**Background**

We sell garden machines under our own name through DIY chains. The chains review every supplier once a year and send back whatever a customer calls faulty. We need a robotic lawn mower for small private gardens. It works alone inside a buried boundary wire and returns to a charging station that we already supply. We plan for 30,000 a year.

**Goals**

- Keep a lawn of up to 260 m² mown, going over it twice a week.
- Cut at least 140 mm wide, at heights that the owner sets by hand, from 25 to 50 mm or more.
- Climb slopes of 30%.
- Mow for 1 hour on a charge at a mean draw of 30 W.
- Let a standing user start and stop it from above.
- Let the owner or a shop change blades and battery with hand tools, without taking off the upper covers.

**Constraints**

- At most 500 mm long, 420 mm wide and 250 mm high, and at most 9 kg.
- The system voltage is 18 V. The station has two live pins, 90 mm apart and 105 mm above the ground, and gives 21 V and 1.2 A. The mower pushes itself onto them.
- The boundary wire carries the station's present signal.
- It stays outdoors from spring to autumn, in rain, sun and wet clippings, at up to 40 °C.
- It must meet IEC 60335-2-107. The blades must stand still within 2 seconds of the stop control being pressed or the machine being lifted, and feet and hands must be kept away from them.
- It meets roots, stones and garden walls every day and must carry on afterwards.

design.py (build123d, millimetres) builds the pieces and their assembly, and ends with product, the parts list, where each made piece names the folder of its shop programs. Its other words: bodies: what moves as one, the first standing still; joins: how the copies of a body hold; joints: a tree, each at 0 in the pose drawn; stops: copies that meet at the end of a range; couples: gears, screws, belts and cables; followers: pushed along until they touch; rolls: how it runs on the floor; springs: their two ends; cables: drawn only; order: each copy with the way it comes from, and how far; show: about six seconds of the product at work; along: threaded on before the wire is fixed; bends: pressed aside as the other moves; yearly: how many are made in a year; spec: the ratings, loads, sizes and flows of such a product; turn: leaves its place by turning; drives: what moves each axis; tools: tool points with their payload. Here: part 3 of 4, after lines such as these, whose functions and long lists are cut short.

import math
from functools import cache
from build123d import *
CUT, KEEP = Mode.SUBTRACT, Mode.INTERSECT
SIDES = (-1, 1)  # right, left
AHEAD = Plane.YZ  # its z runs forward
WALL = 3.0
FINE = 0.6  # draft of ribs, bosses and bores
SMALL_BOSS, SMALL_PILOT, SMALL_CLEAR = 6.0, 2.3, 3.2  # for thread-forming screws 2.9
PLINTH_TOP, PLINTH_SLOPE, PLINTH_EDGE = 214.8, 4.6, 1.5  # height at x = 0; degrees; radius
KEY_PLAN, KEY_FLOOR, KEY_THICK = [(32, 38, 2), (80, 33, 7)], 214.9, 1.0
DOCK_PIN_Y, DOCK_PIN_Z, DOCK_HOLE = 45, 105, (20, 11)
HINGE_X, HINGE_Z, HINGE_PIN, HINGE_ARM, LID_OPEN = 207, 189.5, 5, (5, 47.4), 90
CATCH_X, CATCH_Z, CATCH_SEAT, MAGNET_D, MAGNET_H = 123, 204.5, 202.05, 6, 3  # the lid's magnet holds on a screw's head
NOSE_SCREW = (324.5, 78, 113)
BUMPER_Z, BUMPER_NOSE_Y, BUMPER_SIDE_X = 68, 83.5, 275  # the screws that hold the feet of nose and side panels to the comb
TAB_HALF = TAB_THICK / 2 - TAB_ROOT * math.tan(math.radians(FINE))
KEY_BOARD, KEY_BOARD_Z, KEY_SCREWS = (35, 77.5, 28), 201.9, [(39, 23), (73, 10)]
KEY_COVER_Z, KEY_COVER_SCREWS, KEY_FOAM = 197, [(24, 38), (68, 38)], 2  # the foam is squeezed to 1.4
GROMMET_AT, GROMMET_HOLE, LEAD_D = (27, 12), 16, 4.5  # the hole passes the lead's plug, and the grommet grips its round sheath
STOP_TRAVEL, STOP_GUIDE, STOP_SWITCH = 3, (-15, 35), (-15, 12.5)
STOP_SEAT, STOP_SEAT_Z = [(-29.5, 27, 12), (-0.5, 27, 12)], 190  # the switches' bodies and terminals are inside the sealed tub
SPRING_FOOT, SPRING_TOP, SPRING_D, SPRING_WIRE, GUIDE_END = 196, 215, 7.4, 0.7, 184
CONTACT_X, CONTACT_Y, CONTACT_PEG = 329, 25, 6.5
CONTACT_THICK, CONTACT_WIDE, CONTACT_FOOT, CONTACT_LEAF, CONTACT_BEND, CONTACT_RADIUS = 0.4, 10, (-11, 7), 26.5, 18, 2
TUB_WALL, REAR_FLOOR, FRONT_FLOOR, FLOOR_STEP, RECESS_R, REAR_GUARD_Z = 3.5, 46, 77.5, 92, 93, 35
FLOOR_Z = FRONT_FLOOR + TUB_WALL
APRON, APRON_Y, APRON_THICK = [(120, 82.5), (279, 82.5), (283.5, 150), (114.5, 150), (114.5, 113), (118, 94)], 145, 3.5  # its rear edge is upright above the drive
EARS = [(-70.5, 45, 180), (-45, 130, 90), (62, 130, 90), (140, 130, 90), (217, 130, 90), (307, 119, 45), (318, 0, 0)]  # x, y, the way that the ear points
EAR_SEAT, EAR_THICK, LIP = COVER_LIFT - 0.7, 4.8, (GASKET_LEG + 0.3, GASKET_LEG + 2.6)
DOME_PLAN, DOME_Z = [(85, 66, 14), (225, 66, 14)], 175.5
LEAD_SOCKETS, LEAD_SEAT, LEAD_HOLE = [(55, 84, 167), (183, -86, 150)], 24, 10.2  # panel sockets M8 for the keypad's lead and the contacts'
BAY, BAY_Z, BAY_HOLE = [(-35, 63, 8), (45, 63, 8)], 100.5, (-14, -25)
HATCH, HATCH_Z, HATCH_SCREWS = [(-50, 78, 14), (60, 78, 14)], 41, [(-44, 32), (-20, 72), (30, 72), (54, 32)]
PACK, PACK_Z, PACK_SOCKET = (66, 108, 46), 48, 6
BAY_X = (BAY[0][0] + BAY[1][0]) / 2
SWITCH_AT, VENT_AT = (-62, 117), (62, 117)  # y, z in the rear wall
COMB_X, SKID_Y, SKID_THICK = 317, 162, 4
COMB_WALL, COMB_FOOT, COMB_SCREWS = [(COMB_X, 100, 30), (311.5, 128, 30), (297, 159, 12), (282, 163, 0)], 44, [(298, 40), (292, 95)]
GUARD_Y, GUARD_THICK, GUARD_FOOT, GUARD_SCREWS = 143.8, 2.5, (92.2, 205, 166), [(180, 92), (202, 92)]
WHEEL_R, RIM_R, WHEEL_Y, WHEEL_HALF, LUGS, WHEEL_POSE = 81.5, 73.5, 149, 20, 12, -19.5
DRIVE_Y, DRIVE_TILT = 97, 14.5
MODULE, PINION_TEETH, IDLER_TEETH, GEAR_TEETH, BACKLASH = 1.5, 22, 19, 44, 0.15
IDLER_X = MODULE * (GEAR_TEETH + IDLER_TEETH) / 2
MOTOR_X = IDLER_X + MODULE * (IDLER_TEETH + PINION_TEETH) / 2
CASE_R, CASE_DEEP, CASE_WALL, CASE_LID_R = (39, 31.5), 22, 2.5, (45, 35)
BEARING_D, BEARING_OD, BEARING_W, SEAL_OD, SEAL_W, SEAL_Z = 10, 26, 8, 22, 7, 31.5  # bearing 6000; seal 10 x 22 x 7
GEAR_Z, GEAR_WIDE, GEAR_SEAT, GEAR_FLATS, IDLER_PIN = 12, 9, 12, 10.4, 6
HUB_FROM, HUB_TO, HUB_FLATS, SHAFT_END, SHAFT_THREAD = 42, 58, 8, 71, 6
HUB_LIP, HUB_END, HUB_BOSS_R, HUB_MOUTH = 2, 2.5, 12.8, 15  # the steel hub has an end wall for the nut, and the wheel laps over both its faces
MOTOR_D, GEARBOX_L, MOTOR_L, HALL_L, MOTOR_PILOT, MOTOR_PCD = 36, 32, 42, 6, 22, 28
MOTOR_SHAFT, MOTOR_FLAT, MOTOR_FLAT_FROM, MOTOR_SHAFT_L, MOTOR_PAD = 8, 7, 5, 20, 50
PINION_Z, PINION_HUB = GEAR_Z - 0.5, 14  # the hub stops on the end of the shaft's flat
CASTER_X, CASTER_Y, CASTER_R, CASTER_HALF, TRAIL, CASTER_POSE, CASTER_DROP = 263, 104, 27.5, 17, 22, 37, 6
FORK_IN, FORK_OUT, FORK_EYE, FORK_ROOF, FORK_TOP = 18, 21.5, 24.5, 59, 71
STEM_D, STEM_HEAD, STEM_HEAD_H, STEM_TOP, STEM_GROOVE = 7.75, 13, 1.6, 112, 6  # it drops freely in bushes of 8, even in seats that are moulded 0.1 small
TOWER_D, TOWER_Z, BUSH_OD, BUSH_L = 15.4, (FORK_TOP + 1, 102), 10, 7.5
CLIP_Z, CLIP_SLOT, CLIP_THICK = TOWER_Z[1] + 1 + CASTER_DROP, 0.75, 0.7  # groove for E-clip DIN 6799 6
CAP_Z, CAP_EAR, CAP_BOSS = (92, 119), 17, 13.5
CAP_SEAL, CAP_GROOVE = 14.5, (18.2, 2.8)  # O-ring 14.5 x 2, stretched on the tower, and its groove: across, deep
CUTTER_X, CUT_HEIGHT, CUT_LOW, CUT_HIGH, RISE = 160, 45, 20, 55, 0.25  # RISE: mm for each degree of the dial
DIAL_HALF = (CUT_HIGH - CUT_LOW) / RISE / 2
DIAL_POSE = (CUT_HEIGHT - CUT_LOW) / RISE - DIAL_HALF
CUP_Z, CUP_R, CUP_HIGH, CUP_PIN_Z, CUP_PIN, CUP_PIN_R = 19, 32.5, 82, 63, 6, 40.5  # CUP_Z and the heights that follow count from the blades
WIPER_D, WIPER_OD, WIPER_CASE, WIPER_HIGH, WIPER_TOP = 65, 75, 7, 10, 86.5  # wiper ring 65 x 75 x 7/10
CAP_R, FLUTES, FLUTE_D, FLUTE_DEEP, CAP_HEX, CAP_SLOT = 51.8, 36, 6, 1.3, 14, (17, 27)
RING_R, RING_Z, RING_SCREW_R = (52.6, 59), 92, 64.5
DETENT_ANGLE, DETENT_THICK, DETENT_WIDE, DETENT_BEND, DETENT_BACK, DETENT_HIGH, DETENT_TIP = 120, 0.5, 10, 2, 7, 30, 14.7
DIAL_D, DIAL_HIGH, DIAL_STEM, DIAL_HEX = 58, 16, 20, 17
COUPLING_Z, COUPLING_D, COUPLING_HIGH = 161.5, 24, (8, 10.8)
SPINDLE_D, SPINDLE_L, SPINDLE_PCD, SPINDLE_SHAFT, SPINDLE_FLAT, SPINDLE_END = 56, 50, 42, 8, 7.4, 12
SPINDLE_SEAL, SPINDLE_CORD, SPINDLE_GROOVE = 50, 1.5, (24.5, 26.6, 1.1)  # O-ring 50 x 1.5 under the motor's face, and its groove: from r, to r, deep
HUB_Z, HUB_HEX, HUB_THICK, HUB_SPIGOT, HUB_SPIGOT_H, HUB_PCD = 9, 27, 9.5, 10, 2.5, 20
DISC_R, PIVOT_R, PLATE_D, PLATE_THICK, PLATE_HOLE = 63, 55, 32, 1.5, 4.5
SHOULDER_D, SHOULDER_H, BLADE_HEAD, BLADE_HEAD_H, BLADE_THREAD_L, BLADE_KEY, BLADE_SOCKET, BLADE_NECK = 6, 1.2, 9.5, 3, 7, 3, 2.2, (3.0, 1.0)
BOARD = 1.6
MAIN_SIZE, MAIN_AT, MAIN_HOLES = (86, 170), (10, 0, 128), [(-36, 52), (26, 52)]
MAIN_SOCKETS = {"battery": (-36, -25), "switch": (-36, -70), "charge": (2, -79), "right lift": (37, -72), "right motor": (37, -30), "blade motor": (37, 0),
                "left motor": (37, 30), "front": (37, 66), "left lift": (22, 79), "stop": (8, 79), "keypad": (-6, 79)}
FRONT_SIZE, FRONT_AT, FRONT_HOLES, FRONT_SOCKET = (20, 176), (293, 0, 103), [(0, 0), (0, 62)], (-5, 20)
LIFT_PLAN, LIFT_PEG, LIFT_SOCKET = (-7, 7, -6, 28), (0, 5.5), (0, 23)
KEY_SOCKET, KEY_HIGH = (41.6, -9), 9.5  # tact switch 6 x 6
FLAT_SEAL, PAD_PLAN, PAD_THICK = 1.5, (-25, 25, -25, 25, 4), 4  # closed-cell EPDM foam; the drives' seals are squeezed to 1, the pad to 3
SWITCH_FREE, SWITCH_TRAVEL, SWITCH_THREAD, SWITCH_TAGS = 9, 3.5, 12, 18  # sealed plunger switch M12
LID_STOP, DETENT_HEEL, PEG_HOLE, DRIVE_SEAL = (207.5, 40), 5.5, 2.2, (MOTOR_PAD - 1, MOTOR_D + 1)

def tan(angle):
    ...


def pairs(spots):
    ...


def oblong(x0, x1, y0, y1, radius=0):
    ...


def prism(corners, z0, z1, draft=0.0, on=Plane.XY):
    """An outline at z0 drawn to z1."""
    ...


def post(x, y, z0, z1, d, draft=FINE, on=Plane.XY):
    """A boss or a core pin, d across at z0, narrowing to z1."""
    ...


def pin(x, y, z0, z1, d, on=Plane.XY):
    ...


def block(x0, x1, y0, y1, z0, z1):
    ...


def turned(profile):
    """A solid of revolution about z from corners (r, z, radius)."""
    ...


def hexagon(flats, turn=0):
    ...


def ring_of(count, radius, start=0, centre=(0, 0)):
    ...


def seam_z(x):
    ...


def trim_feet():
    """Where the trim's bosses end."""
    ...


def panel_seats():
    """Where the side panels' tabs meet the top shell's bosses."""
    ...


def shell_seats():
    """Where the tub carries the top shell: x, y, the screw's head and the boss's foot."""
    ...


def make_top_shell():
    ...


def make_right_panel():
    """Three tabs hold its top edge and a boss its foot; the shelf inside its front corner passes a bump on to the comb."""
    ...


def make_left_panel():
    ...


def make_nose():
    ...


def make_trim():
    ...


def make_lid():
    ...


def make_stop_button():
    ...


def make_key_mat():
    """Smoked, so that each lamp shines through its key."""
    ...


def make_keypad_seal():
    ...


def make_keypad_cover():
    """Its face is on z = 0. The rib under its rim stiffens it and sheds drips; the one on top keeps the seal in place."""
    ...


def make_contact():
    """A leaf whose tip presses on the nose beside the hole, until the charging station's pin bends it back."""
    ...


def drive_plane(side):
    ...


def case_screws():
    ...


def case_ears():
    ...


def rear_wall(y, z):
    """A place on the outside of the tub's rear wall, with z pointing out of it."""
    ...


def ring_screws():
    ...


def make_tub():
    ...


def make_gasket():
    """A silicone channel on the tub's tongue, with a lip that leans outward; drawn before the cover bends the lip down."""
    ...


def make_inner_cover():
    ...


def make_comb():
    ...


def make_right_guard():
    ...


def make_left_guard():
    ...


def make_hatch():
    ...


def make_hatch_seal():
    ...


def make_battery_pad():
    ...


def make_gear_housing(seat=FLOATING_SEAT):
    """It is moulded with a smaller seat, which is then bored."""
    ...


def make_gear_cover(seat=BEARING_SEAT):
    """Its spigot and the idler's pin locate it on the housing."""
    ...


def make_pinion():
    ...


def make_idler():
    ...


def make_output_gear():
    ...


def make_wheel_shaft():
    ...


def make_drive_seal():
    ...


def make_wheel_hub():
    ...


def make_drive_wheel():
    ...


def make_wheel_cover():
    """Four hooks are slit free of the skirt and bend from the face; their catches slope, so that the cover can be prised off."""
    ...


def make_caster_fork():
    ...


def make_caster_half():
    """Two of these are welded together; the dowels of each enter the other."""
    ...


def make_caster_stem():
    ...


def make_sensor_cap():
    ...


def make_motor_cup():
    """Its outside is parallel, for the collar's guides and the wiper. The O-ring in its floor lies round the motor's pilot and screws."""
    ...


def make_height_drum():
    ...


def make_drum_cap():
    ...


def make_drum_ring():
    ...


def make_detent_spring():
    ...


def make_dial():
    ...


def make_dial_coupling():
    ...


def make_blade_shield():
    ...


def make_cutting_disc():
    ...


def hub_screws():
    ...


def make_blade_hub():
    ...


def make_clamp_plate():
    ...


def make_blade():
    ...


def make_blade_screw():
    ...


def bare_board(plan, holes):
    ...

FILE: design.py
def board_plans():
    """Each board's outline and holes."""
    centred = lambda size: oblong(-size[0] / 2, size[0] / 2, -size[1] / 2, size[1] / 2, 2)
    screwed = lambda spots: [(x, y, SMALL_CLEAR) for x, y in pairs(spots)]
    return {"main": (centred(MAIN_SIZE), screwed(MAIN_HOLES)), "front": (centred(FRONT_SIZE), screwed(FRONT_HOLES)),
            "lift": (oblong(*LIFT_PLAN, 2), [(0, CAP_BOSS, SMALL_CLEAR), (*LIFT_PEG, PEG_HOLE)]), "key": (oblong(*KEY_BOARD[:2], -KEY_BOARD[2], KEY_BOARD[2], 2), screwed(KEY_SCREWS))}


def make_main_board():
    return bare_board(*board_plans()["main"])


def make_front_board():
    return bare_board(*board_plans()["front"])


def make_lift_board():
    return bare_board(*board_plans()["lift"])


def make_keypad_board():
    return bare_board(*board_plans()["key"])


# ---- bought parts
def tube(outer, inner, z0, z1):
    with BuildPart() as part:
        add(pin(0, 0, z0, z1, outer))
        if inner:
            add(pin(0, 0, z0, z1, inner), mode=CUT)
    return part.part


def make_stop_spring():
    return tube(SPRING_D, SPRING_D - 2 * SPRING_WIRE, 0, SPRING_TOP - SPRING_FOOT)


def revolved(profile):
    with BuildPart() as part:
        add(turned(profile))
    return part.part


def pan_screw(d, length, head, high, point):
    with BuildPart() as screw:
        add(turned([(0, high), (head * 0.3, high), (head / 2, high * 0.5), (head / 2, 0), (d / 2, 0), (d / 2, point - length), (d / 2 - min(point, 0.4 * d), -length), (0, -length)]))
        add([block(-a * d, a * d, -b * d, b * d, high * 0.35, high) for a, b in ((0.5, 0.1), (0.1, 0.5))], mode=CUT)
    return screw.part


def tapping_screw(d, length):
    return pan_screw(d, length, 1.9 * d, 0.83 * d, 0.8 * d)


def machine_screw(d, length):
    return pan_screw(d, length, *{3: (5.6, 2.4), 4: (8, 3.1)}[d], 0.12 * d)


def nut(d, flats, high, collar=0.0):
    with BuildPart() as part:
        add(prism(hexagon(flats), 0, high))
        if collar:
            add(post(0, 0, high, high + collar, 0.94 * flats, 20))
        add(pin(0, 0, 0, high + collar, d), mode=CUT)
    return part.part


def o_ring(bore, cord):
    with BuildPart() as ring:
        Torus((bore + cord) / 2, cord / 2)
    return ring.part


def make_wiper():
    """Its back is on z = 0; the lip points down and is drawn free."""
    r, outer = WIPER_D / 2, WIPER_OD / 2
    return revolved([(r + 1, 0), (outer - 0.5, 0), (outer, -0.8), (outer, -WIPER_CASE), (outer - 1.5, -WIPER_CASE), (outer - 1.5, -2.5), (r + 2.3, -2.5),
                     (r + 1.3, -WIPER_HIGH), (r - 0.4, -WIPER_HIGH), (r - 0.4, 1 - WIPER_HIGH), (r + 1, -4)])


def make_clip():
    with BuildPart() as clip:
        add(pin(0, 0, 0, CLIP_THICK, 2 * STEM_GROOVE))
        add([pin(0, 0, 0, CLIP_THICK, STEM_GROOVE), block(0, 8, -2.6, 2.6, 0, CLIP_THICK)], mode=CUT)
    return clip.part


def make_gearmotor():
    rear = -GEARBOX_L - MOTOR_L
    with BuildPart() as motor:
        add(turned([(0, -7), (MOTOR_SHAFT / 2 + 0.1, -7), (MOTOR_SHAFT / 2 + 0.1, 2.5), (MOTOR_PILOT / 2, 2.5), (MOTOR_PILOT / 2, 0), (MOTOR_D / 2 - 0.4, 0), (MOTOR_D / 2, -0.4), (MOTOR_D / 2, 0.5 - GEARBOX_L),
                    (MOTOR_D / 2 - 0.5, -GEARBOX_L), (MOTOR_D / 2 - 0.1, -0.5 - GEARBOX_L), (MOTOR_D / 2 - 0.1, rear, 1), (MOTOR_D / 2 - 2, rear), (MOTOR_D / 2 - 2, rear - HALL_L), (0, rear - HALL_L)]))
        add(block(-6, 6, -2.5, 2.5, rear - HALL_L - 1, rear - HALL_L))  # outlet of the leads
        add([pin(x, y, -7, 0, 3) for x, y in ring_of(4, MOTOR_PCD / 2, 45)], mode=CUT)
    return motor.part


def flatted_shaft(d, flat, z0, z1, flat_from):
    with BuildPart() as shaft:
        add(pin(0, 0, z0, z1, d))
        chamfer(shaft.edges().filter_by(GeomType.CIRCLE), 0.4)
        add(block(flat - d / 2, d, -d, d, min(flat_from, z1), max(flat_from, z1)), mode=CUT)
    return shaft.part


def make_spindle():
    """The blade motor's shaft, with a flat for the set screw and a tapped end."""
    with BuildPart() as shaft:
        add(flatted_shaft(SPINDLE_SHAFT, SPINDLE_FLAT, 20, -SPINDLE_END, -3))
        add(pin(0, 0, -SPINDLE_END, 10 - SPINDLE_END, 4), mode=CUT)
    return shaft.part


def make_blade_motor():
    r = SPINDLE_D / 2
    with BuildPart() as motor:
        add(turned([(0, 20), (SPINDLE_SHAFT / 2 + 0.1, 20), (SPINDLE_SHAFT / 2 + 0.1, -2), (MOTOR_PILOT / 2, -2), (MOTOR_PILOT / 2, 0), (r, 0), (r, 8), (r - 0.5, 8.5), (r - 0.5, SPINDLE_L, 2), (9, SPINDLE_L), (9, SPINDLE_L + 2), (0, SPINDLE_L + 2)]))
        add([pin(x, y, 0, 5, 4) for x, y in ring_of(4, SPINDLE_PCD / 2, 45)], mode=CUT)
    return motor.part


def make_battery():
    x, y, top = BAY_HOLE[0] - BAY_X, BAY_HOLE[1], PACK[2]
    with BuildPart() as pack:
        Box(*PACK, align=(Align.CENTER, Align.CENTER, Align.MIN))
        fillet(pack.edges().filter_by(Axis.Z), 6)
        chamfer(pack.faces().sort_by(Axis.Z)[-1].edges(), 1.5)
        add(block(x - 4.2, x + 4.2, y - 6.5, y + 6.5, top, top + PACK_SOCKET))  # keyed three-way socket, JST VH
        add(block(x - 3.2, x + 3.2, y - 5.5, y + 5.5, top + 1, top + PACK_SOCKET), mode=CUT)
    return pack.part


def make_stop_switch():
    """Its sealed flange lies on z = 0."""
    r = SWITCH_THREAD / 2
    with BuildPart() as case:
        add(turned([(0, -2), (3.6, -2), (3.6, 3), (8, 3, 1), (8, 0), (r, 0), (r, -10), (r - 1, -10), (r - 1, 4 - SWITCH_TAGS), (0, 4 - SWITCH_TAGS)]))
        add([block(-1.4, 1.4, y - 0.25, y + 0.25, -SWITCH_TAGS, 4 - SWITCH_TAGS) for y in (-2.5, 2.5)])
    return case.part


def make_lead_socket():
    """Put in from below; its flange and seal lie under the cover, whose top is z = 0."""
    return revolved([(0, -1), (4, -1), (4, 5), (5, 5), (5, -WALL), (6.5, -WALL), (6.5, -WALL - 3), (4.5, -WALL - 3), (4.5, -12), (0, -12)])


def make_lead_plug():
    """Its lead leaves along x."""
    with BuildPart() as plug:
        add(turned([(0, -0.5), (4, -0.5), (4, 5), (5, 5), (5, 10.5), (4.6, 10.5), (4.6, 21, 2), (0, 21)]))
        add(post(0, 16, 0, 18, 8, 3, AHEAD))
    return plug.part


def make_main_switch():
    with BuildPart() as switch:
        add(turned([(0, 7.5), (5, 7.5), (5, 3), (11, 3), (11, 0), (8, 0), (8, -12), (7, -12), (7, -18), (0, -18)]))
        add([block(-2.4, 2.4, y - 0.4, y + 0.4, -24, -18) for y in (-3.5, 3.5)])
    return switch.part


# ---- where things stand
def at(x=0.0, y=0.0, z=0.0, turn=0.0):
    return Location((x, y, z), (0, 0, turn))


def facing(spot, way):
    """A screw's place: its head looks along way."""
    return Plane(spot, z_dir=way).location


def from_below(x, y, z):
    return facing((x, y, z), (0, 0, -1))


def spot(place, x=0.0, y=0.0, z=0.0):
    return [round(v, 3) for v in (place * at(x, y, z)).position]


def way(place, x=0.0, y=0.0, z=1.0):
    return [round(v, 4) for v in (place * at(x, y, z)).position - place.position]


HOME = Location()
DRIVES = [drive_plane(s).location for s in SIDES]
WHEELS = [drive * at(z=WHEEL_Y - DRIVE_Y, turn=WHEEL_POSE) for drive in DRIVES]
CASTERS = [at(CASTER_X, s * CASTER_Y, 0, CASTER_POSE) for s in SIDES]
AXLES = [caster * Location((-TRAIL, 0, CASTER_R), (90, 0, 0)) for caster in CASTERS]
CAPS = [at(CASTER_X, s * CASTER_Y, 0, 90 + 90 * s) for s in SIDES]
CUTTER = at(CUTTER_X, 0, CUT_HEIGHT)
PIVOTS = [CUTTER * at(turn=a) * at(PIVOT_R) for a in (0, 120, 240)]
DRUM = at(CUTTER_X, 0, 0, DIAL_POSE)
DETENT = at(*ring_screws()[0], RING_Z + WALL, DETENT_ANGLE + 180)
CONTACTS = [Plane((CONTACT_X - CONTACT_THICK, s * CONTACT_Y, DOCK_PIN_Z), x_dir=(0, s, 0), z_dir=(1, 0, 0)).location for s in SIDES]
STOP_SWITCHES = [at(x, y, STOP_SEAT_Z) for x, y in pairs([STOP_SWITCH])]
LEAD_PLUGS = [at(*place, turn) for place, turn in zip(LEAD_SOCKETS, (0, 180))]
GROMMET = from_below(*GROMMET_AT, KEY_COVER_Z - WALL)

BUMPER_SCREWS = [*(facing((COMB_X - 3.2 + (FRONT_FLOOR - WALL - BUMPER_Z) * tan(FINE), s * BUMPER_NOSE_Y, BUMPER_Z), (-1, 0, 0)) for s in SIDES),
                 *(facing((BUMPER_SIDE_X, s * (SKID_Y - SKID_THICK / 2 + (FRONT_FLOOR - WALL - BUMPER_Z) * tan(FINE)), BUMPER_Z), (0, -s, 0)) for s in SIDES)]
MAIN_SWITCH, VENT = rear_wall(*SWITCH_AT).location, rear_wall(*VENT_AT).location
SPINDLE_Z = CUP_Z + WALL

if __name__ == "__main__":
    housing, gear_cover, pinion, idler, gear, shaft = make_gear_housing(), make_gear_cover(), make_pinion(), make_idler(), make_output_gear(), make_wheel_shaft()
    wheel, wheel_cover, drive_seal, gearmotor = make_drive_wheel(), make_wheel_cover(), make_drive_seal(), make_gearmotor()
    motor_shaft, idler_pin = flatted_shaft(MOTOR_SHAFT, MOTOR_FLAT, -7, MOTOR_SHAFT_L, MOTOR_FLAT_FROM), tube(IDLER_PIN, 0, 0, 22)
    outer_ring, inner_ring = tube(BEARING_OD, 15.3, 0, BEARING_W), tube(15.1, BEARING_D, 0, BEARING_W)
    shaft_seal = revolved([(5, 0), (11, 0), (11, SEAL_W), (9.5, SEAL_W), (9.5, 1.5), (7, 1.5), (7, 5.5), (5, 5.5), (5, 4.5), (5.8, 2), (5, 0.5)])
    wheel_hub, washer, wheel_nut = make_wheel_hub(), tube(12, 6.4, 0, 1.6), nut(6, 10, 5.2, 1.8)
    fork, caster_half, stem, sensor_cap, clip = make_caster_fork(), make_caster_half(), make_caster_stem(), make_sensor_cap(), make_clip()
    bush = revolved([(4.02, 1), (7.5, 1), (7.5, 0), (BUSH_OD / 2, 0), (BUSH_OD / 2, 1.8 - BUSH_L), (BUSH_OD / 2 - 0.3, 1 - BUSH_L), (4.02, 1 - BUSH_L)])
    sleeve, axle_screw, axle_nut, magnet = tube(6, 4.2, -FORK_IN, FORK_IN), machine_screw(4, 50), nut(4, 7, 3.2, 1.8), tube(MAGNET_D, 0, 0, MAGNET_H)
    blade, blade_screw, insert = make_blade(), make_blade_screw(), tube(5, 4, -6, 0)
    long_screw, small_screw = tapping_screw(3.5, 13), tapping_screw(2.9, 9.5)
    m3, m4_short, m4_long = machine_screw(3, 8), machine_screw(4, 10), machine_screw(4, 12)
    contact, lift_board, stop_switch, plunger = make_contact(), make_lift_board(), make_stop_switch(), tube(7, 0, SWITCH_TRAVEL - 1.9, SWITCH_FREE)
    stop_spring, cap_seal = make_stop_spring(), o_ring(CAP_SEAL, 2)
    switch_nut, lead_socket, lead_nut, lead_plug = nut(SWITCH_THREAD, 14, 2.5), make_lead_socket(), nut(10, 13, 2.5), make_lead_plug()
    grommet = revolved([(LEAD_D / 2, 2.5), (10.5, 2.5, 1.5), (10.5, 0), (GROMMET_HOLE / 2, 0), (GROMMET_HOLE / 2, -WALL), (GROMMET_HOLE / 2 + 0.7, -WALL), (4.5, -8), (LEAD_D / 2, -8)])
    assembly = Compound(children=[
        HOME * make_tub(),  # Chassis tub-1
        HOME * make_gasket(),  # Gasket-1
        HOME * make_inner_cover(),  # Inner cover-1
        HOME * make_top_shell(),  # Top shell-1
        HOME * make_right_panel(),  # Right panel-1
        HOME * make_left_panel(),  # Left panel-1
        HOME * make_nose(),  # Nose-1
        HOME * make_trim(),  # Trim-1
        HOME * make_lid(),  # Lid-1
        HOME * make_stop_button(),  # Stop button-1
        at(z=KEY_FLOOR) * make_key_mat(),  # Key mat-1
        at(z=KEY_COVER_Z) * make_keypad_cover(),  # Keypad cover-1
        at(z=KEY_COVER_Z) * make_keypad_seal(),  # Keypad seal-1
        HOME * make_comb(),  # Comb-1
        HOME * make_right_guard(),  # Right guard-1
        HOME * make_left_guard(),  # Left guard-1
        HOME * make_hatch(),  # Battery hatch-1
        at(z=HATCH_Z + WALL) * make_hatch_seal(),  # Hatch seal-1
        at(BAY_X, 0, PACK_Z) * make_battery(),  # Battery-1
        at(BAY_X, 15, PACK_Z + PACK[2]) * make_battery_pad(),  # Battery pad-1
        *[drive * housing for drive in DRIVES],  # Gear housing
        *[drive * at(z=CASE_DEEP) * gear_cover for drive in DRIVES],  # Gear cover
        *[drive * at(MOTOR_X, 0, -FLAT_SEAL) * drive_seal for drive in DRIVES],  # Drive seal
        *[drive * at(MOTOR_X) * gearmotor for drive in DRIVES],  # Gearmotor
        *[drive * at(MOTOR_X) * motor_shaft for drive in DRIVES],  # Gearmotor shaft
        *[drive * at(MOTOR_X, 0, PINION_Z) * pinion for drive in DRIVES],  # Pinion
        *[drive * at(IDLER_X, 0, GEAR_Z - 0.5) * idler for drive in DRIVES],  # Idler gear
        *[drive * at(IDLER_X, 0, 2) * idler_pin for drive in DRIVES],  # Idler pin
        *[drive * at(z=GEAR_Z, turn=WHEEL_POSE) * gear for drive in DRIVES],  # Output gear
        *[drive * at(turn=WHEEL_POSE) * shaft for drive in DRIVES],  # Wheel shaft
        *[drive * at(z=z) * outer_ring for drive in DRIVES for z in (WALL, CASE_DEEP)],  # Bearing outer ring
        *[drive * at(z=z) * inner_ring for drive in DRIVES for z in (WALL, CASE_DEEP)],  # Bearing inner ring
        *[drive * from_below(0, 0, SEAL_Z + SEAL_W) * shaft_seal for drive in DRIVES],  # Shaft seal
        *[place * wheel for place in WHEELS],  # Drive wheel
        *[place * wheel_hub for place in WHEELS],  # Wheel hub
        *[place * wheel_cover for place in WHEELS],  # Wheel cover
        *[drive * at(z=HUB_TO + HUB_END) * washer for drive in DRIVES],  # Wheel washer
        *[drive * at(z=HUB_TO + HUB_END + 1.6) * wheel_nut for drive in DRIVES],  # Wheel nut
        *[drive * at(x, y, WALL) * m3 for drive in DRIVES for x, y in ring_of(4, MOTOR_PCD / 2, 45, (MOTOR_X, 0))],  # Gearmotor screw
        *[drive * at(x, y, CASE_DEEP + CASE_WALL) * small_screw for drive in DRIVES for x, y in case_screws()],  # Gear cover screw
        *[drive * at(x, y, CASE_DEEP + CASE_WALL) * long_screw for drive in DRIVES for x, y in case_ears()],  # Drive screw
        *[caster * fork for caster in CASTERS],  # Caster fork
        *[caster * stem for caster in CASTERS],  # Caster stem
        *[caster * at(z=CLIP_Z) * clip for caster in CASTERS],  # Stem clip
        *[caster * at(z=STEM_TOP) * magnet for caster in CASTERS],  # Stem magnet
        *[axle * Location((0, 0, 0), (turn, 0, 0)) * caster_half for axle in AXLES for turn in (0, 180)],  # Caster wheel half
        *[axle * sleeve for axle in AXLES],  # Axle sleeve
        *[axle * at(z=FORK_OUT) * axle_screw for axle in AXLES],  # Axle screw
        *[axle * Location((0, 0, -FORK_OUT), (180, 0, 0)) * axle_nut for axle in AXLES],  # Axle nut
        *[cap * facing((0, 0, z), (0, 0, up)) * bush for cap in CAPS for z, up in zip(TOWER_Z, SIDES)],  # Stem bush
        *[cap * sensor_cap for cap in CAPS],  # Sensor cap
        *[cap * at(z=CAP_Z[0] + CAP_GROOVE[1] / 2) * cap_seal for cap in CAPS],  # Cap seal
        *[cap * at(s * CAP_EAR, 0, CAP_Z[0] + 2.5) * small_screw for cap in CAPS for s in SIDES],  # Cap screw
        *[cap * at(z=CAP_Z[1]) * lift_board for cap in CAPS],  # Lift board
        *[cap * at(0, CAP_BOSS, CAP_Z[1] + BOARD) * small_screw for cap in CAPS],  # Lift board screw
        DRUM * at(z=FLOOR_Z) * make_height_drum(),  # Height drum-1
        DRUM * at(z=FLOOR_Z) * make_drum_cap(),  # Drum cap-1
        at(CUTTER_X, 0, WIPER_TOP) * make_wiper(),  # Cup wiper-1
        at(CUTTER_X, 0, RING_Z, DETENT_ANGLE) * make_drum_ring(),  # Drum ring-1
        DETENT * make_detent_spring(),  # Detent spring-1
        *[at(x, y, RING_Z + WALL + DETENT_THICK * (k == 0)) * long_screw for k, (x, y) in enumerate(ring_screws())],  # Ring screw
        DRUM * at(z=DOME_Z + 0.2) * make_dial(),  # Dial-1
        DRUM * at(z=COUPLING_Z) * make_dial_coupling(),  # Dial coupling-1
        DRUM * from_below(0, 0, COUPLING_Z + 6) * small_screw,  # Dial screw-1
        DRUM * at(z=DOME_Z + 1.6) * o_ring(DIAL_STEM, 2),  # Dial seal-1
        CUTTER * at(z=CUP_Z) * make_motor_cup(),  # Motor cup-1
        CUTTER * at(z=SPINDLE_Z - SPINDLE_GROOVE[2] / 2) * o_ring(SPINDLE_SEAL, SPINDLE_CORD),  # Blade motor seal-1
        CUTTER * at(z=SPINDLE_Z) * make_blade_motor(),  # Blade motor-1
        CUTTER * at(z=SPINDLE_Z) * make_spindle(),  # Blade motor shaft-1
        CUTTER * at(z=CUP_Z - WALL) * make_blade_shield(),  # Blade shield-1
        *[CUTTER * from_below(x, y, CUP_Z - WALL) * m4_short for x, y in ring_of(4, SPINDLE_PCD / 2, 45)],  # Blade motor screw
        CUTTER * at(z=HUB_Z) * make_blade_hub(),  # Blade hub-1
        CUTTER * from_below(0, 0, HUB_Z - HUB_SPIGOT_H) * m4_long,  # Hub end screw-1
        CUTTER * facing((SPINDLE_FLAT - SPINDLE_SHAFT / 2 + 8, 0, HUB_Z + HUB_THICK / 2), (1, 0, 0)) * tube(4, 0, -8, 0),  # Hub set screw-1
        CUTTER * make_cutting_disc(),  # Cutting disc-1
        CUTTER * at(z=HUB_Z - WALL - PLATE_THICK) * make_clamp_plate(),  # Clamp plate-1
        *[CUTTER * from_below(x, y, HUB_Z - WALL - PLATE_THICK) * m4_long for x, y in hub_screws()],  # Disc screw
        *[pivot * from_below(0, 0, SHOULDER_H) * insert for pivot in PIVOTS],  # Blade insert
        *[pivot * blade for pivot in PIVOTS],  # Blade
        *[pivot * blade_screw for pivot in PIVOTS],  # Blade screw
        at(*MAIN_AT) * make_main_board(),  # Main board-1
        *[at(*MAIN_AT) * at(x, y, BOARD) * small_screw for x, y in pairs(MAIN_HOLES)],  # Main board screw
        at(*FRONT_AT) * make_front_board(),  # Front board-1
        *[at(*FRONT_AT) * at(x, y, BOARD) * small_screw for x, y in pairs(FRONT_HOLES)],  # Front board screw
        at(z=KEY_BOARD_Z) * make_keypad_board(),  # Keypad board-1
        *[from_below(x, y, KEY_BOARD_Z) * small_screw for x, y in pairs(KEY_SCREWS)],  # Keypad board screw
        *[from_below(x, y, KEY_COVER_Z - WALL) * small_screw for x, y in pairs(KEY_COVER_SCREWS)],  # Keypad cover screw
        *[place * stop_switch for place in STOP_SWITCHES],  # Stop switch
        *[place * plunger for place in STOP_SWITCHES],  # Stop switch plunger
        *[place * from_below(0, 0, -WALL) * switch_nut for place in STOP_SWITCHES],  # Stop switch nut
        *[at(STOP_GUIDE[0], s * STOP_GUIDE[1], SPRING_FOOT) * stop_spring for s in SIDES],  # Stop spring
        *[place * contact for place in CONTACTS],  # Charging contact
        *[place * from_below(0, 0, 0) * small_screw for place in CONTACTS],  # Contact screw
        MAIN_SWITCH * make_main_switch(),  # Main switch-1
        MAIN_SWITCH * revolved([(0, 12), (9, 12, 2.5), (9.5, 5), (5.1, 5), (5.1, 9.5), (0, 9.5)]),  # Main switch button-1
        MAIN_SWITCH * from_below(0, 0, -TUB_WALL) * nut(16, 19, 3),  # Main switch nut-1
        VENT * revolved([(0, 6), (8.5, 6, 2), (8.5, 0), (6, 0), (6, -10), (3, -10), (3, 3), (0, 3)]),  # Vent-1
        VENT * from_below(0, 0, -TUB_WALL) * nut(12, 15, 4),  # Vent nut-1
        GROMMET * grommet,  # Grommet-1
        LEAD_PLUGS[0] * lead_socket,  # Lead socket-1
        LEAD_PLUGS[1] * lead_socket,  # Charge lead socket-1
        *[place * lead_nut for place in LEAD_PLUGS],  # Lead socket nut
        LEAD_PLUGS[0] * lead_plug,  # Lead plug-1
        LEAD_PLUGS[1] * lead_plug,  # Charge lead plug-1
        at(CATCH_X, 0, CATCH_Z) * magnet,  # Lid magnet-1
        at(CATCH_X, 0, CATCH_SEAT) * small_screw,  # Catch screw-1
        *[from_below(x, y, z - 2 * TAB_HALF) * long_screw for x, y, z in pairs(panel_seats())],  # Panel screw
        *[facing((x - TAB_HALF, y, z), (-1, 0, 0)) * long_screw for x, y, z in pairs([NOSE_SCREW])],  # Nose screw
        *[from_below(x, y, z - 2) * small_screw for x, y, z in trim_feet()],  # Trim screw
        *[at(x, y, seam_z(x) + EAR_SEAT + EAR_THICK) * long_screw for x, y, _ in pairs(EARS)],  # Cover screw
        *[from_below(x, y, z) * long_screw for x, y, z, _ in shell_seats()],  # Shell screw
        *[from_below(x, y, FRONT_FLOOR - WALL) * long_screw for x, y in pairs(COMB_SCREWS)],  # Comb screw
        *[place * long_screw for place in BUMPER_SCREWS],  # Bumper screw
        *[facing((x, s * (APRON_Y + APRON_THICK / 2 - (150 - z) * tan(FINE)), z), (0, s, 0)) * long_screw for s in SIDES for x, z in GUARD_SCREWS],  # Guard screw
        *[from_below(x, y, HATCH_Z) * long_screw for x, y in pairs(HATCH_SCREWS)],  # Hatch screw
    ])


# ---- the product
def made(folder, material, finish, **more):
    return {"folder": folder, "material": material, "finish": finish, **more}


def unit(name, material, finish, grams, **more):
    return {"bought": name, "material": material, "finish": finish, "grams": grams, **more}


def thread(male, d, pitch, start, end):
    return {"male": male, "d": d, "pitch": pitch, "from": list(start), "to": list(end)}


def copies(name, *numbers):
    return [f"{name}-{n}" for n in (range(1, numbers[0] + 1) if len(numbers) == 1 else range(numbers[0], numbers[1] + 1))]


def put(names, source=None, travel=40, **more):
    return {"put": [names] if isinstance(names, str) else names, **({"from": list(source), "travel": travel} if source else {}), **more}


def hinge(name, on, place, axis, **more):
    return {"name": name, "type": "hinge", "on": on, "moves": name, "at": list(place), "axis": list(axis), **more}


def slide(name, on, place, axis, reach, **more):
    return {**hinge(name, on, place, axis, range=list(reach), **more), "type": "slide"}


UP, DOWN, FORWARD, BACK, LEFT = (0, 0, 1), (0, 0, -1), (1, 0, 0), (-1, 0, 0), (0, 1, 0)
NAMED = list(zip((1, 2), ("right", "left"), SIDES))
GREY, ORANGE, BLACK = "#4a4a4c plastic", "#ff5a14 plastic", "#1c1b1b plastic"
RIBBON = ("red rubber", "white rubber", "white rubber", "white rubber", "white rubber")
PHASES = ("yellow rubber", "green rubber", "blue rubber")
GEARMOTOR = "brushless planetary gear motor 36 mm, 18 V, 51:1, 84 rpm, 1.4 N m, 1.1 A, with Hall sensors"
BLADE_MOTOR = "brushless mower motor 56 x 50, 18 V, 36 W, 2900 rpm, 0.12 N m, 2.5 A, with Hall sensors, two 608 bearings and shaft seal"
BEARING = "deep groove ball bearing 6000-2RS, 10 x 26 x 8"
STOP_UNIT = "sealed plunger switch for a panel, M12 x 0.75, with sealing washer; its break contact is forced open at 1 of 3.5 mm; 1 A 24 V, IP67"
SWITCH_UNIT = "sealed latching push switch 16 mm, 10 A 24 V, IP67"
FINAL_RATIO = GEAR_TEETH / PINION_TEETH


def drive_steps(k, side):
    """One wheel drive, built aside and screwed to the tub."""
    out, inward, first, second = (0, side, 0), (0, -side, 0), 2 * k - 1, 2 * k
    return [{"group": f"shaft {k}", "steps": [put(f"Wheel shaft-{k}"), put(f"Output gear-{k}", inward), put([f"Bearing outer ring-{first}", f"Bearing inner ring-{first}"], inward),
                                              put([f"Bearing outer ring-{second}", f"Bearing inner ring-{second}"], out, 70)]},
            {"group": f"drive {k}", "steps": [put(f"Gear housing-{k}"), put([f"Gearmotor-{k}", f"Gearmotor shaft-{k}"], inward), put(copies("Gearmotor screw", 4 * k - 3, 4 * k), out), put(f"Pinion-{k}", out),
                                              put(f"Idler pin-{k}", out), put(f"@shaft {k}", out), put(f"Idler gear-{k}", out), put(f"Gear cover-{k}", out, 70),
                                              put(copies("Gear cover screw", 7 * k - 6, 7 * k), out), put(f"Shaft seal-{k}", out, 50), put(f"Drive seal-{k}", inward, 100)]},
            put(f"@drive {k}", out, 140), put(copies("Drive screw", 3 * k - 2, 3 * k), out)]


def caster_steps(k):
    out, inward = way(AXLES[k - 1]), way(AXLES[k - 1], z=-1)
    return [{"group": f"caster wheel {k}", "steps": [put(f"Caster wheel half-{2 * k - 1}"), put(f"Caster wheel half-{2 * k}", inward), put(f"Axle sleeve-{k}", out, 50)]},
            {"group": f"caster {k}", "steps": [put(f"Caster fork-{k}"), put(f"Caster stem-{k}", DOWN, 110), put(f"@caster wheel {k}", DOWN, 60), put(f"Axle nut-{k}", inward), put(f"Axle screw-{k}", out, 60)]},
            put(f"Stem bush-{2 * k - 1}", DOWN), put(f"Stem bush-{2 * k}", UP), put(f"@caster {k}", DOWN, 90), put(f"Stem clip-{k}", path=[way(CASTERS[k - 1], -12, 0, 0), [0, 0, 60]]), put(f"Stem magnet-{k}", UP),
            put(f"Cap seal-{k}", UP), put(f"Sensor cap-{k}", UP, 60), put(copies("Cap screw", 2 * k - 1, 2 * k), UP), put(f"Lift board-{k}", UP), put(f"Lift board screw-{k}", UP)]


def socket(name):
    """A cable's end at a socket of the main board."""
    x, y = MAIN_SOCKETS[name]
    return (MAIN_AT[0] + x, MAIN_AT[1] + y, MAIN_AT[2] + BOARD)


def cable(d, finish, *points):
    """Points are (x, y, z) on the frame, or (body, (x, y, z)); the cable heads from each toward the next."""
    stops = [p if isinstance(p[0], str) else ("frame", p) for p in points]
    spots = [Vector(*p) for _, p in stops]
    heading = lambda k: ((spots[k] - spots[max(k - 1, 0)]).normalized() if k else Vector()) + ((spots[k + 1] - spots[k]).normalized() if k + 1 < len(spots) else Vector())
    return {"d": d, "finish": finish, "through": [[body, list(p), [round(v, 3) for v in heading(k).normalized()]] for k, (body, p) in enumerate(stops)]}


def cores(count, d, finishes, pitch, *points):
    """Wires side by side, each pitch (x, y, z) from the next."""
    shifted = lambda by: [tuple(round(v + by * step, 3) for v, step in zip(point, pitch)) for point in points]
    return [cable(d, finishes[k % len(finishes)], *shifted(k - (count - 1) / 2)) for k in range(count)]


def plugged(name, back):
    """The last points of a cable that comes level from the side back and bends down into its socket."""
    x, y, z = socket(name)
    return [(x + 14 * back[0], y + 14 * back[1], z + 19), (x + 3 * back[0], y + 3 * back[1], z + 14), (x, y, z + 5), (x, y, z)]


def motor_leads(phase, points, turn_at=0):
    """Three phase wires and the Hall sensors' cable, side by side: along x before the point turn_at, and from there along y."""
    def shifted(by):
        stops = [p if isinstance(p[0], str) else ("frame", p) for p in points]
        return [(body, (round(x + by * (k < turn_at), 3), round(y + by * (k >= turn_at), 3), z)) for k, (body, (x, y, z)) in enumerate(stops)]
    return [*(cable(phase, finish, *shifted(by)) for finish, by in zip(PHASES, (-3.6, -1.9, -0.2))), cable(3, "black rubber", *shifted(2.4))]


def wheel_leads(name, side):
    x, y, z = spot(DRIVES[side > 0], MOTOR_X, 0, -GEARBOX_L - MOTOR_L - HALL_L - 1)
    return motor_leads(1.4, [(x, y, z), (x, y - side * 2, z), (x, y - side * 11, z + 9), (x, y - side * 11, z + 20), (x + 6, side * 18, 130),
                             (x + 14, side * 48, 130), (x + 8, side * 62, 138), (x - 2, side * 50, 147), *plugged(name, FORWARD)], 8)


def lift_cable(name, side):
    x, y, z = spot(CAPS[side > 0], *LIFT_SOCKET, CAP_Z[1] + BOARD)
    return cores(3, 1, RIBBON, LEFT, (x, y, z), (x, y, z + 3), (x - 5, y, z + 8), (x - 30, y, z + 8), (160, side * 78, 132), (90, side * 76, 144), *plugged(name, FORWARD))


def stop_wires(side):
    x, y, z = spot(STOP_SWITCHES[side > 0], z=-SWITCH_TAGS)
    return cores(2, 1.3, ("red rubber", "white rubber"), (0, 5, 0), (x, y, z), (x, y, z - 10), (x + 12, y - 6, 152 + side), (x + 50, y + 6, 151 + side), (x + 62, 50, 150 + side), *plugged("stop", FORWARD))


def keypad_lead():
    """From the keypad board through its grommet to the plug, and from the socket to the main board in a loop that lets the inner cover be lifted."""
    (gx, gy), (sx, sy), (x, y, z) = GROMMET_AT, KEY_SOCKET, LEAD_SOCKETS[0]
    level = KEY_BOARD_Z + BOARD + 2.4
    return [*cores(5, 1, RIBBON, (0.5, 0.7, 0), (sx - 3, sy, level), (sx - 12, sy, level), (gx - 3, sy + 8, level + 2), (gx, gy - 4, level + 2), (gx, gy, KEY_COVER_Z + 5)),
            cable(LEAD_D, "black rubber", (gx, gy, KEY_COVER_Z + 5), (gx, gy, 191), (gx, gy + 15, 177), (gx + 10, 46, 176), (62, 52, 174), (77, 68, 172), (92, 76, 170), (110, 92, 170),
                  (122, 104, 174), (108, 116, 178), (92, 102, 180), (x + 24, y, z + 16), (x + 18, y, z + 16)),
            *cores(5, 1, RIBBON, (0.5, 0.7, 0), (x, y, z - 12), (x, y, z - 15), (x - 6, y - 10, z - 17), (40, 55, 155), (25, 32, 157), (0, 26, 157), (-18, 36, 156), (-12, 52, 153), *plugged("keypad", (0, -1)))]


def charge_lead():
    """From the contacts to the plug, and from the socket to the main board."""
    (x, y, z), fork = LEAD_SOCKETS[1], (303, -50, 136)
    wires = [cable(LEAD_D, "black rubber", fork, (303, -92, 136), (287, -113, 136), (250, -114, 143), (205, -117, 152), (160, -118, 163), (x - 38, y - 16, z + 16), (x - 22, y, z + 16), (x - 18, y, z + 16))]
    for side, finish in zip(SIDES, ("red rubber", "black rubber")):
        tag = side * (CONTACT_Y - 9)
        wires += [cable(1.8, finish, (CONTACT_X - CONTACT_THICK, tag, DOCK_PIN_Z + 3), (325, tag, 113), (324, tag, 127), (316, tag, 135), (305, tag - 12, 136), (303, -42, 136), fork),
                  cable(1.8, finish, (x + side, y, z - 12), (x + side, y, z - 18), (x - 12, y - 8 + side, z - 30), (150, -96 + side, 118), (112, -84 + side, 130), (60, -84 + side, 146), *plugged("charge", FORWARD))]
    return wires


BLADE_LEAD = CUT_HEIGHT + SPINDLE_Z + SPINDLE_L
SLOT_X = CUTTER_X - sum(CAP_SLOT) / 2

product = {
    "name": "Robotic lawn mower, EasyMow",
    "yearly": 30000,
    "pieces": {
        "Chassis tub": made("chassis_tub", "PP-GF30", BLACK),
        "Gasket": made("gasket", "silicone", "#dfe6ea rubber"),
        "Inner cover": made("inner_cover", "PP-GF30", BLACK),
        "Top shell": made("top_shell", "ASA", GREY),
        "Right panel": made("right_panel", "ASA", ORANGE),
        "Left panel": made("left_panel", "ASA", ORANGE),
        "Nose": made("nose", "ASA", GREY),
        "Trim": made("trim", "ABS", "#cfd3da paint"),
        "Lid": made("lid", "ASA", GREY),
        "Stop button": made("stop_button", "ASA", "#c0202c plastic"),
        "Key mat": made("key_mat", "TPU", "#333335 translucent plastic"),
        "Keypad cover": made("keypad_cover", "PP-GF30", BLACK),
        "Keypad seal": made("keypad_seal", "foam", "black foam"),
        "Comb": made("comb", "PP-GF30", BLACK),
        "Right guard": made("right_guard", "PP-GF30", BLACK),
        "Left guard": made("left_guard", "PP-GF30", BLACK),
        "Battery hatch": made("battery_hatch", "PP-GF30", BLACK),
        "Hatch seal": made("hatch_seal", "foam", "black foam"),
        "Battery pad": made("battery_pad", "foam", "dark grey foam"),
        "Gear housing": made("gear_housing", "PA6-GF30", BLACK),
        "Gear cover": made("gear_cover", "PA6-GF30", BLACK),
        "Drive seal": made("drive_seal", "foam", "black foam"),
        "Pinion": made("pinion", "sintered steel", "steel"),
        "Idler gear": made("idler_gear", "sintered steel", "steel"),
        "Output gear": made("output_gear", "sintered steel", "steel"),
        "Wheel shaft": made("wheel_shaft", "stainless steel 303", "stainless steel", threads=[thread(True, SHAFT_THREAD, 1, (0, 0, HUB_TO + 2.2), (0, 0, SHAFT_END))]),
        "Drive wheel": made("drive_wheel", "PP-GF30", "#262423 plastic"),
        "Wheel hub": made("wheel_hub", "sintered steel", "blackened steel"),
        "Wheel cover": made("wheel_cover", "ASA", BLACK),
        "Caster fork": made("caster_fork", "PA6-GF30", BLACK),
        "Caster stem": made("caster_stem", "stainless steel 304", "stainless steel"),
        "Caster wheel half": made("caster_wheel_half", "PP", "#262423 plastic"),
        "Sensor cap": made("sensor_cap", "PP", BLACK),
        "Height drum": made("height_drum", "acetal (POM)", "#d8d8d2 plastic"),

        "Drum cap": made("drum_cap", "acetal (POM)", BLACK),
        "Drum ring": made("drum_ring", "PA6-GF30", BLACK),
        "Detent spring": made("detent_spring", "stainless spring steel 301", "stainless steel", flexible=True),
        "Dial": made("dial", "ASA", ORANGE),
        "Dial coupling": made("dial_coupling", "acetal (POM)", BLACK),
        "Motor cup": made("motor_cup", "PP-GF30", BLACK),
        "Blade shield": made("blade_shield", "PP-GF30", BLACK),
        "Blade hub": made("blade_hub", "aluminium 6061-T6", "aluminium", threads=[*(thread(False, 4, 0.7, (x, y, 0), (x, y, HUB_THICK)) for x, y in hub_screws()),
                                                                                   thread(False, 4, 0.7, (HUB_HEX / 2, 0, HUB_THICK / 2), (SPINDLE_SHAFT / 2, 0, HUB_THICK / 2))]),
        "Cutting disc": made("cutting_disc", "PA6-GF30", "#2c2f36 plastic"),
        "Clamp plate": made("clamp_plate", "steel DC01", "zinc steel"),
        "Blade": made("blade", "stainless steel 420", "stainless steel"),
        "Blade screw": made("blade_screw", "stainless steel 304", "stainless steel", threads=[thread(True, 4, 0.7, (0, 0, SHOULDER_H + BLADE_NECK[1]), (0, 0, SHOULDER_H + BLADE_THREAD_L))]),
        "Stop spring": made("stop_spring", "stainless steel 304", "stainless steel"),
        "Charging contact": made("charging_contact", "phosphor bronze", "nickel", flexible=True),
        "Main board": made("main_board", "FR4", "green"),
        "Front board": made("front_board", "FR4", "green"),
        "Lift board": made("lift_board", "FR4", "green"),
        "Keypad board": made("keypad_board", "FR4", "green"),
        "Battery": unit("lithium-ion battery pack 5S1P 18650, 18 V 2.0 Ah, with protection board, thermistor and three-way socket", "ABS", "#26303f plastic", 350),
        "Gearmotor": unit(GEARMOTOR, "steel and zinc", "grey zinc steel", 370, threads=[thread(False, 3, 0.5, (x, y, 0), (x, y, -7)) for x, y in ring_of(4, MOTOR_PCD / 2, 45)]),
        "Gearmotor shaft": unit(GEARMOTOR, "steel C45", "steel", 11),
        "Blade motor": unit(BLADE_MOTOR, "steel and aluminium", "blackened steel", 316, threads=[thread(False, 4, 0.7, (x, y, 0), (x, y, 5)) for x, y in ring_of(4, SPINDLE_PCD / 2, 45)]),
        "Blade motor shaft": unit(BLADE_MOTOR, "stainless steel", "steel", 12, threads=[thread(False, 4, 0.7, (0, 0, -SPINDLE_END), (0, 0, 10 - SPINDLE_END))]),
        "Bearing outer ring": unit(BEARING, "bearing steel", "steel", 14),
        "Bearing inner ring": unit(BEARING, "bearing steel", "steel", 5),
        "Shaft seal": unit("rotary shaft seal 10 x 22 x 7, type AS, nbr", "rubber", "black rubber", 4.6),
        "Cup wiper": unit("wiper seal 65 x 75 x 7/10, nbr, steel ring with ribbed rubber outside", "rubber", "black rubber", 14),
        "Stem bush": unit("flanged plain bush 8 x 10 x 7.5, flange 15, plastic", "filled pa6 with solid lubricant", "dark grey plastic", 0.45),
        "Wheel washer": {"bought": "ISO7089 M6"},
        "Axle sleeve": unit("spacer sleeve 6 x 4.2 x 36, stainless", "stainless steel 304", "stainless steel", 4.1),
        "Stop switch": unit(STOP_UNIT, "pbt", "black plastic", 3, threads=[thread(True, SWITCH_THREAD, 0.75, (0, 0, 0), (0, 0, -10))]),
        "Stop switch plunger": unit(STOP_UNIT, "pbt", "red plastic", 0.4),
        "Stop switch nut": unit("panel nut M12 x 0.75", "brass", "nickel", 1.2, threads=[thread(False, SWITCH_THREAD, 0.75, (0, 0, 0), (0, 0, 2.5))]),
        "Main switch": unit(SWITCH_UNIT, "pa6", "black plastic", 9, threads=[thread(True, 16, 1, (0, 0, 0), (0, 0, -12))]),
        "Main switch button": unit(SWITCH_UNIT, "pc", "#c0202c plastic", 2),
        "Main switch nut": unit("panel nut M16 x 1", "brass", "nickel", 2.8, threads=[thread(False, 16, 1, (0, 0, 0), (0, 0, 3))]),
        "Vent": unit("membrane vent M12 x 1.5, IP67", "pa6", "black plastic", 2, threads=[thread(True, 12, 1.5, (0, 0, 0), (0, 0, -10))]),
        "Vent nut": unit("lock nut M12 x 1.5, nylon", "pa6", "black plastic", 0.5, threads=[thread(False, 12, 1.5, (0, 0, 0), (0, 0, 4))]),
        "Grommet": unit("push-in membrane grommet M16, IP67, for one cable of 4 to 6 mm and a 3 mm panel", "rubber", "black rubber", 2),
        # the keypad's lead has five poles and the contacts' three, so that neither plug fits the other's socket
        **{name: unit(f"keyed panel socket M8, {poles} poles, 3 A, for rear mounting, with O-ring and potted wires, IP67", "pa6", "black plastic", 2,
                      threads=[thread(True, 10, 0.75, (0, 0, -WALL), (0, 0, 5)), thread(False, 8, 1, (0, 0, 5), (0, 0, -1))]) for name, poles in (("Lead socket", "five"), ("Charge lead socket", "three"))},
        "Lead socket nut": unit("panel nut M10 x 0.75", "brass", "nickel", 1.4, threads=[thread(False, 10, 0.75, (0, 0, 0), (0, 0, 2.5))]),
        **{name: unit(f"keyed angled plug M8, {poles} poles, 3 A, moulded onto its lead, IP67", "pa6", "black plastic", 3,
                      threads=[thread(True, 8, 1, (0, 0, 5), (0, 0, -0.5))]) for name, poles in (("Lead plug", "five"), ("Charge lead plug", "three"))},
        # the machine screws of motors, hub, disc and blades have a locking patch on the thread, which is left out
        **{name: {"bought": size} for size, names in {
            "ISO2338 6x22": ["Idler pin"], "ISO7040 M6": ["Wheel nut"], "ISO10511 M4": ["Axle nut"],
            "ISO7045 M3x8": ["Gearmotor screw"], "ISO7045 M4x10": ["Blade motor screw"], "ISO7045 M4x12": ["Disc screw", "Hub end screw"], "ISO4026 M4x8": ["Hub set screw"],
            "INSERT M4x6": ["Blade insert"], "DIN6799 6": ["Stem clip"], "MAGNET 6x3": ["Stem magnet", "Lid magnet"], "ORING 20x2": ["Dial seal"], "ORING 14.5x2": ["Cap seal"], "ORING 50x1.5": ["Blade motor seal"],
            "TAPPING 2.9x9.5": ["Cap screw", "Lift board screw", "Dial screw", "Main board screw", "Front board screw", "Keypad board screw", "Keypad cover screw", "Trim screw", "Contact screw", "Catch screw"],
            "TAPPING 3.5x13": ["Ring screw", "Panel screw", "Nose screw", "Cover screw", "Shell screw", "Comb screw", "Bumper screw", "Guard screw", "Hatch screw"]}.items() for name in names},
        "Gear cover screw": {"bought": "TAPPING 2.9x9.5", "finish": "blackened steel"},
        "Drive screw": {"bought": "TAPPING 3.5x13", "finish": "blackened steel"},
        "Axle screw": unit("pan head screw, DIN 7985, 4 x 50, long series", "steel", "blackened steel", 5.5, threads=[thread(True, 4, 0.7, (0, 0, -25), (0, 0, -50))]),
    },
    "bodies": {
        "frame": ["Chassis tub-1"],
        **{f"{name} {body}": names for k, name, _ in NAMED for body, names in {
            "wheel": [f"{piece}-{k}" for piece in ("Wheel shaft", "Output gear", "Drive wheel", "Wheel hub", "Wheel cover", "Wheel washer", "Wheel nut")] + copies("Bearing inner ring", 2 * k - 1, 2 * k),
            "idler": [f"Idler gear-{k}"],
            "pinion": [f"Gearmotor shaft-{k}", f"Pinion-{k}"],
            "caster": [f"{piece}-{k}" for piece in ("Caster fork", "Caster stem", "Stem clip", "Stem magnet", "Axle sleeve", "Axle screw", "Axle nut")],
            "caster wheel": copies("Caster wheel half", 2 * k - 1, 2 * k),
            "stop switch": [f"Stop switch plunger-{k}"]}.items()},
        "dial": ["Height drum-1", "Drum cap-1", "Dial-1", "Dial coupling-1", "Dial screw-1"],
        "cutting height": ["Motor cup-1", "Blade motor seal-1", "Blade motor-1", "Blade shield-1", *copies("Blade motor screw", 4)],
        "disc": ["Blade motor shaft-1", "Blade hub-1", "Hub end screw-1", "Hub set screw-1", "Cutting disc-1", "Clamp plate-1", *copies("Disc screw", 3), *copies("Blade insert", 3), *copies("Blade screw", 3)],
        **{f"blade {k}": [f"Blade-{k}"] for k in (1, 2, 3)},
        "lid": ["Lid-1", "Lid magnet-1"],
        "stop": ["Stop button-1"],
        "main switch": ["Main switch button-1"],
    },
    "joins": [
        *(join for k, _, _ in NAMED for join in [
            [f"Pinion-{k}", f"Gearmotor shaft-{k}", "glue"],  # retaining compound; the flat carries the torque
            [f"Gear cover-{k}", f"Gear housing-{k}", "glue"],  # a bead of sealant, while the screws hold the cover
            [f"Output gear-{k}", f"Wheel shaft-{k}", "press"], [f"Idler pin-{k}", f"Gear housing-{k}", "press"],
            [f"Drive wheel-{k}", f"Wheel hub-{k}", "overmould"], [f"Bearing outer ring-{2 * k}", f"Gear cover-{k}", "press"], [f"Shaft seal-{k}", f"Gear cover-{k}", "press"],
            [f"Bearing inner ring-{2 * k - 1}", f"Wheel shaft-{k}", "press"], [f"Bearing inner ring-{2 * k}", f"Wheel shaft-{k}", "press"], [f"Wheel cover-{k}", f"Drive wheel-{k}", "snap"],
            [f"Caster stem-{k}", f"Caster fork-{k}", "press"], [f"Stem magnet-{k}", f"Caster stem-{k}", "glue"],
            [f"Caster wheel half-{2 * k - 1}", f"Caster wheel half-{2 * k}", "weld"],  # on a hot plate; drawn without the bead
            [f"Stem bush-{2 * k - 1}", "Chassis tub-1", "press"], [f"Stem bush-{2 * k}", "Chassis tub-1", "press"]]),
        *([f"Blade insert-{k}", "Cutting disc-1", "press"] for k in (1, 2, 3)),  # knurled, and pressed in hot; drawn plain
        ["Grommet-1", "Keypad cover-1", "snap"],
        ["Cup wiper-1", "Chassis tub-1", "press"], ["Key mat-1", "Top shell-1", "glue"], ["Battery pad-1", "Battery-1", "glue"], ["Lid magnet-1", "Lid-1", "glue"],
    ],
    "joints": [
        *(joint for k, name, _ in NAMED for joint in [
            hinge(f"{name} wheel", "frame", spot(WHEELS[k - 1]), LEFT),
            hinge(f"{name} idler", "frame", spot(DRIVES[k - 1], IDLER_X, 0, GEAR_Z), LEFT),
            hinge(f"{name} pinion", "frame", spot(DRIVES[k - 1], MOTOR_X, 0, GEAR_Z), LEFT),
            {**hinge(f"{name} caster", "frame", spot(CASTERS[k - 1], z=FRONT_FLOOR), UP, range={"slide": [-CASTER_DROP, 0], "turn": [-180, 180]}, holds_by="load", lifted=True), "type": "turn-slide"},
            hinge(f"{name} caster wheel", f"{name} caster", spot(AXLES[k - 1]), way(AXLES[k - 1], z=-1)),
            slide(f"{name} stop switch", "frame", spot(STOP_SWITCHES[k - 1], z=SWITCH_FREE), DOWN, (0, SWITCH_TRAVEL))]),
        hinge("dial", "frame", spot(DRUM, z=FLOOR_Z), UP, range=[-DIAL_HALF - DIAL_POSE, DIAL_HALF - DIAL_POSE], holds_by=["Detent spring-1", "Drum cap-1"]),
        slide("cutting height", "frame", spot(CUTTER), UP, (CUT_LOW - CUT_HEIGHT, CUT_HIGH - CUT_HEIGHT)),
        hinge("disc", "cutting height", spot(CUTTER), UP),
        *(hinge(f"blade {k}", "disc", spot(pivot), UP) for k, pivot in enumerate(PIVOTS, 1)),
        hinge("lid", "frame", (HINGE_X, 0, HINGE_Z), LEFT, range=[0, LID_OPEN], holds_by="hand"),  # a magnet keeps it shut, and open it leans past its hinge
        slide("stop", "frame", (STOP_GUIDE[0], 0, PLINTH_TOP), DOWN, (0, STOP_TRAVEL)),
        slide("main switch", "frame", spot(MAIN_SWITCH), way(MAIN_SWITCH, z=-1), (0, 2)),
    ],
    "stops": [{"joint": "lid", "at": LID_OPEN, "between": ["Lid-1", "Inner cover-1"]}, {"joint": "stop", "at": STOP_TRAVEL, "between": ["Stop button-1", "Inner cover-1"]}],
    "couples": [
        *(couple for k, name, _ in NAMED for couple in [
            {"follows": f"{name} idler", "drive": f"{name} wheel", "ratio": -GEAR_TEETH / IDLER_TEETH, "between": [f"Idler gear-{k}", f"Output gear-{k}"]},
            {"follows": f"{name} pinion", "drive": f"{name} idler", "ratio": -IDLER_TEETH / PINION_TEETH, "between": [f"Pinion-{k}", f"Idler gear-{k}"]}]),
    ],
    "followers": [{"joint": "cutting height", "between": ["Motor cup-1", "Height drum-1"], "toward": -1},  # the cap's ramps push the cup down as the drum's lift it
                  *({"joint": f"{name} stop switch", "between": [f"Stop switch plunger-{k}", "Stop button-1"], "toward": -1} for k, name, _ in NAMED)],
    "bends": [["Detent spring-1", "Drum cap-1"]],
    "springs": [{"copy": f"Stop spring-{k}", "from": ["frame", [STOP_GUIDE[0], side * STOP_GUIDE[1], SPRING_FOOT]], "to": ["stop", [STOP_GUIDE[0], side * STOP_GUIDE[1], SPRING_TOP]]} for k, _, side in NAMED],
    "drives": [*({"joint": f"{name} wheel", "by": [f"Gearmotor-{k}", f"Gearmotor shaft-{k}"], "rated": round(1.4 * FINAL_RATIO * 0.9, 1), "peak": 4.5, "speed": 84 * 6 / FINAL_RATIO} for k, name, _ in NAMED),
               {"joint": "disc", "by": ["Blade motor-1", "Blade motor shaft-1"], "rated": 0.12, "peak": 0.14, "speed": 2900 * 6}],
    "tools": [{"on": "Cutting disc-1", "at": spot(CUTTER), "payload_kg": 0}],
    "rolls": {"along": list(FORWARD), "wheels": [[f"{name} wheel", f"Drive wheel-{k}"] for k, name, _ in NAMED]},
    # Rails
    #   VBAT 18 V (21 V full), 4.8 A at rated load, 7 A for moments: battery, fuse 7.5 A, main switch. The two contacts charge the battery at 21 V, 1.2 A, through a diode and a switch transistor.
    #   VMOT 18 V, 4.7 A: VBAT through two transistors in series. Each is held on by a latch that its own stop switch clears, so that the stop button cuts all three drives until they are started anew.
    #   +5V 1 A from a step-down converter: the motors' Hall sensors, the low sides' gates, front board. VBAT or the contacts feed it, so that the station wakes a flat mower; under 15.5 V it shuts off.
    #   +3V3 0.3 A from a regulator: controller, stop latches, accelerometer, Bluetooth module, keys and their lamps, lift boards.
    # Loads and inputs
    #   wheel motors, 1.1 A (limited to 2), and blade motor, 2.5 A (limited to 3): a bridge of six transistors and an amplified shunt each; three phase wires (0.34 and 0.5 mm2) and a five-core Hall cable.
    #   stop switches: two wires each, all inside the tub, to a latch and to an input of the controller, which brakes the motors. An obstacle shows in the wheel motors' current and in the accelerometer.
    #   boundary coils: amplifiers on the front board, flat cable. Lift sensors: a flat cable each. Keypad and contacts: a sheathed lead each, to a sealed socket in the inner cover.
    # The leads have slack to lower the battery, draw out a drive or lift the shell before they are unplugged. Their plugs at the boards and the tags on the contacts are left out
    "cables": [
        *cores(3, 2, ("red rubber", "white rubber", "black rubber"), (0, 3.96, 0), (*BAY_HOLE, PACK_Z + PACK[2] + 1), (*BAY_HOLE, 101), (-6, -25, 108), (20, -25, 108), (27, -25, 115),
               (20, -25, 122), (-38, -25, 122), (-50, -25, 133), *plugged("battery", BACK)),
        *(cable(1.8, "red rubber", spot(MAIN_SWITCH, 0, y, -24), spot(MAIN_SWITCH, 0, y, -25), (-31, -70, 117 + y), (-34, -80, 119 + y), (-44 + y / 2, -82, 130), *plugged("switch", BACK)) for y in (-3.5, 3.5)),
        *(wire for _, name, side in NAMED for wire in wheel_leads(f"{name} motor", side)),
        *motor_leads(1.6, [*(("cutting height", (CUTTER_X + x, 0, BLADE_LEAD + z)) for x, z in ((14, 0), (18, 7), (21, 16), (11, 25), (-10, 25))), (SLOT_X, 0, 152), (SLOT_X - 1, 0, 159), (SLOT_X - 11, 0, 167),
                           (104, 0, 165), (92, 0, 152), (78, 0, 149), *plugged("blade motor", FORWARD)]),
        *(wire for _, name, side in NAMED for wire in lift_cable(f"{name} lift", side)),
        *cores(4, 1, RIBBON, LEFT, *((FRONT_AT[0] + FRONT_SOCKET[0] - dx, FRONT_SOCKET[1], FRONT_AT[2] + BOARD + dz) for dx, dz in ((0, 0), (0, 8), (6, 13))), (240, 40, 120), (170, 68, 128), (100, 68, 143), *plugged("front", FORWARD)),
        *stop_wires(-1), *stop_wires(1), *keypad_lead(), *charge_lead(),
    ],
    "order": [
        put("Chassis tub-1"),
        put(["Main switch-1", "Main switch button-1"], way(MAIN_SWITCH)), put("Vent-1", way(VENT)),
        put("Main switch nut-1", path=[way(MAIN_SWITCH, z=-24), [0, 0, 80]]), put("Vent nut-1", path=[way(VENT, z=-10), [0, 0, 80]]),
        *(step for k, _, side in NAMED for step in drive_steps(k, side)),
        *(step for k, _, _ in NAMED for step in caster_steps(k)),
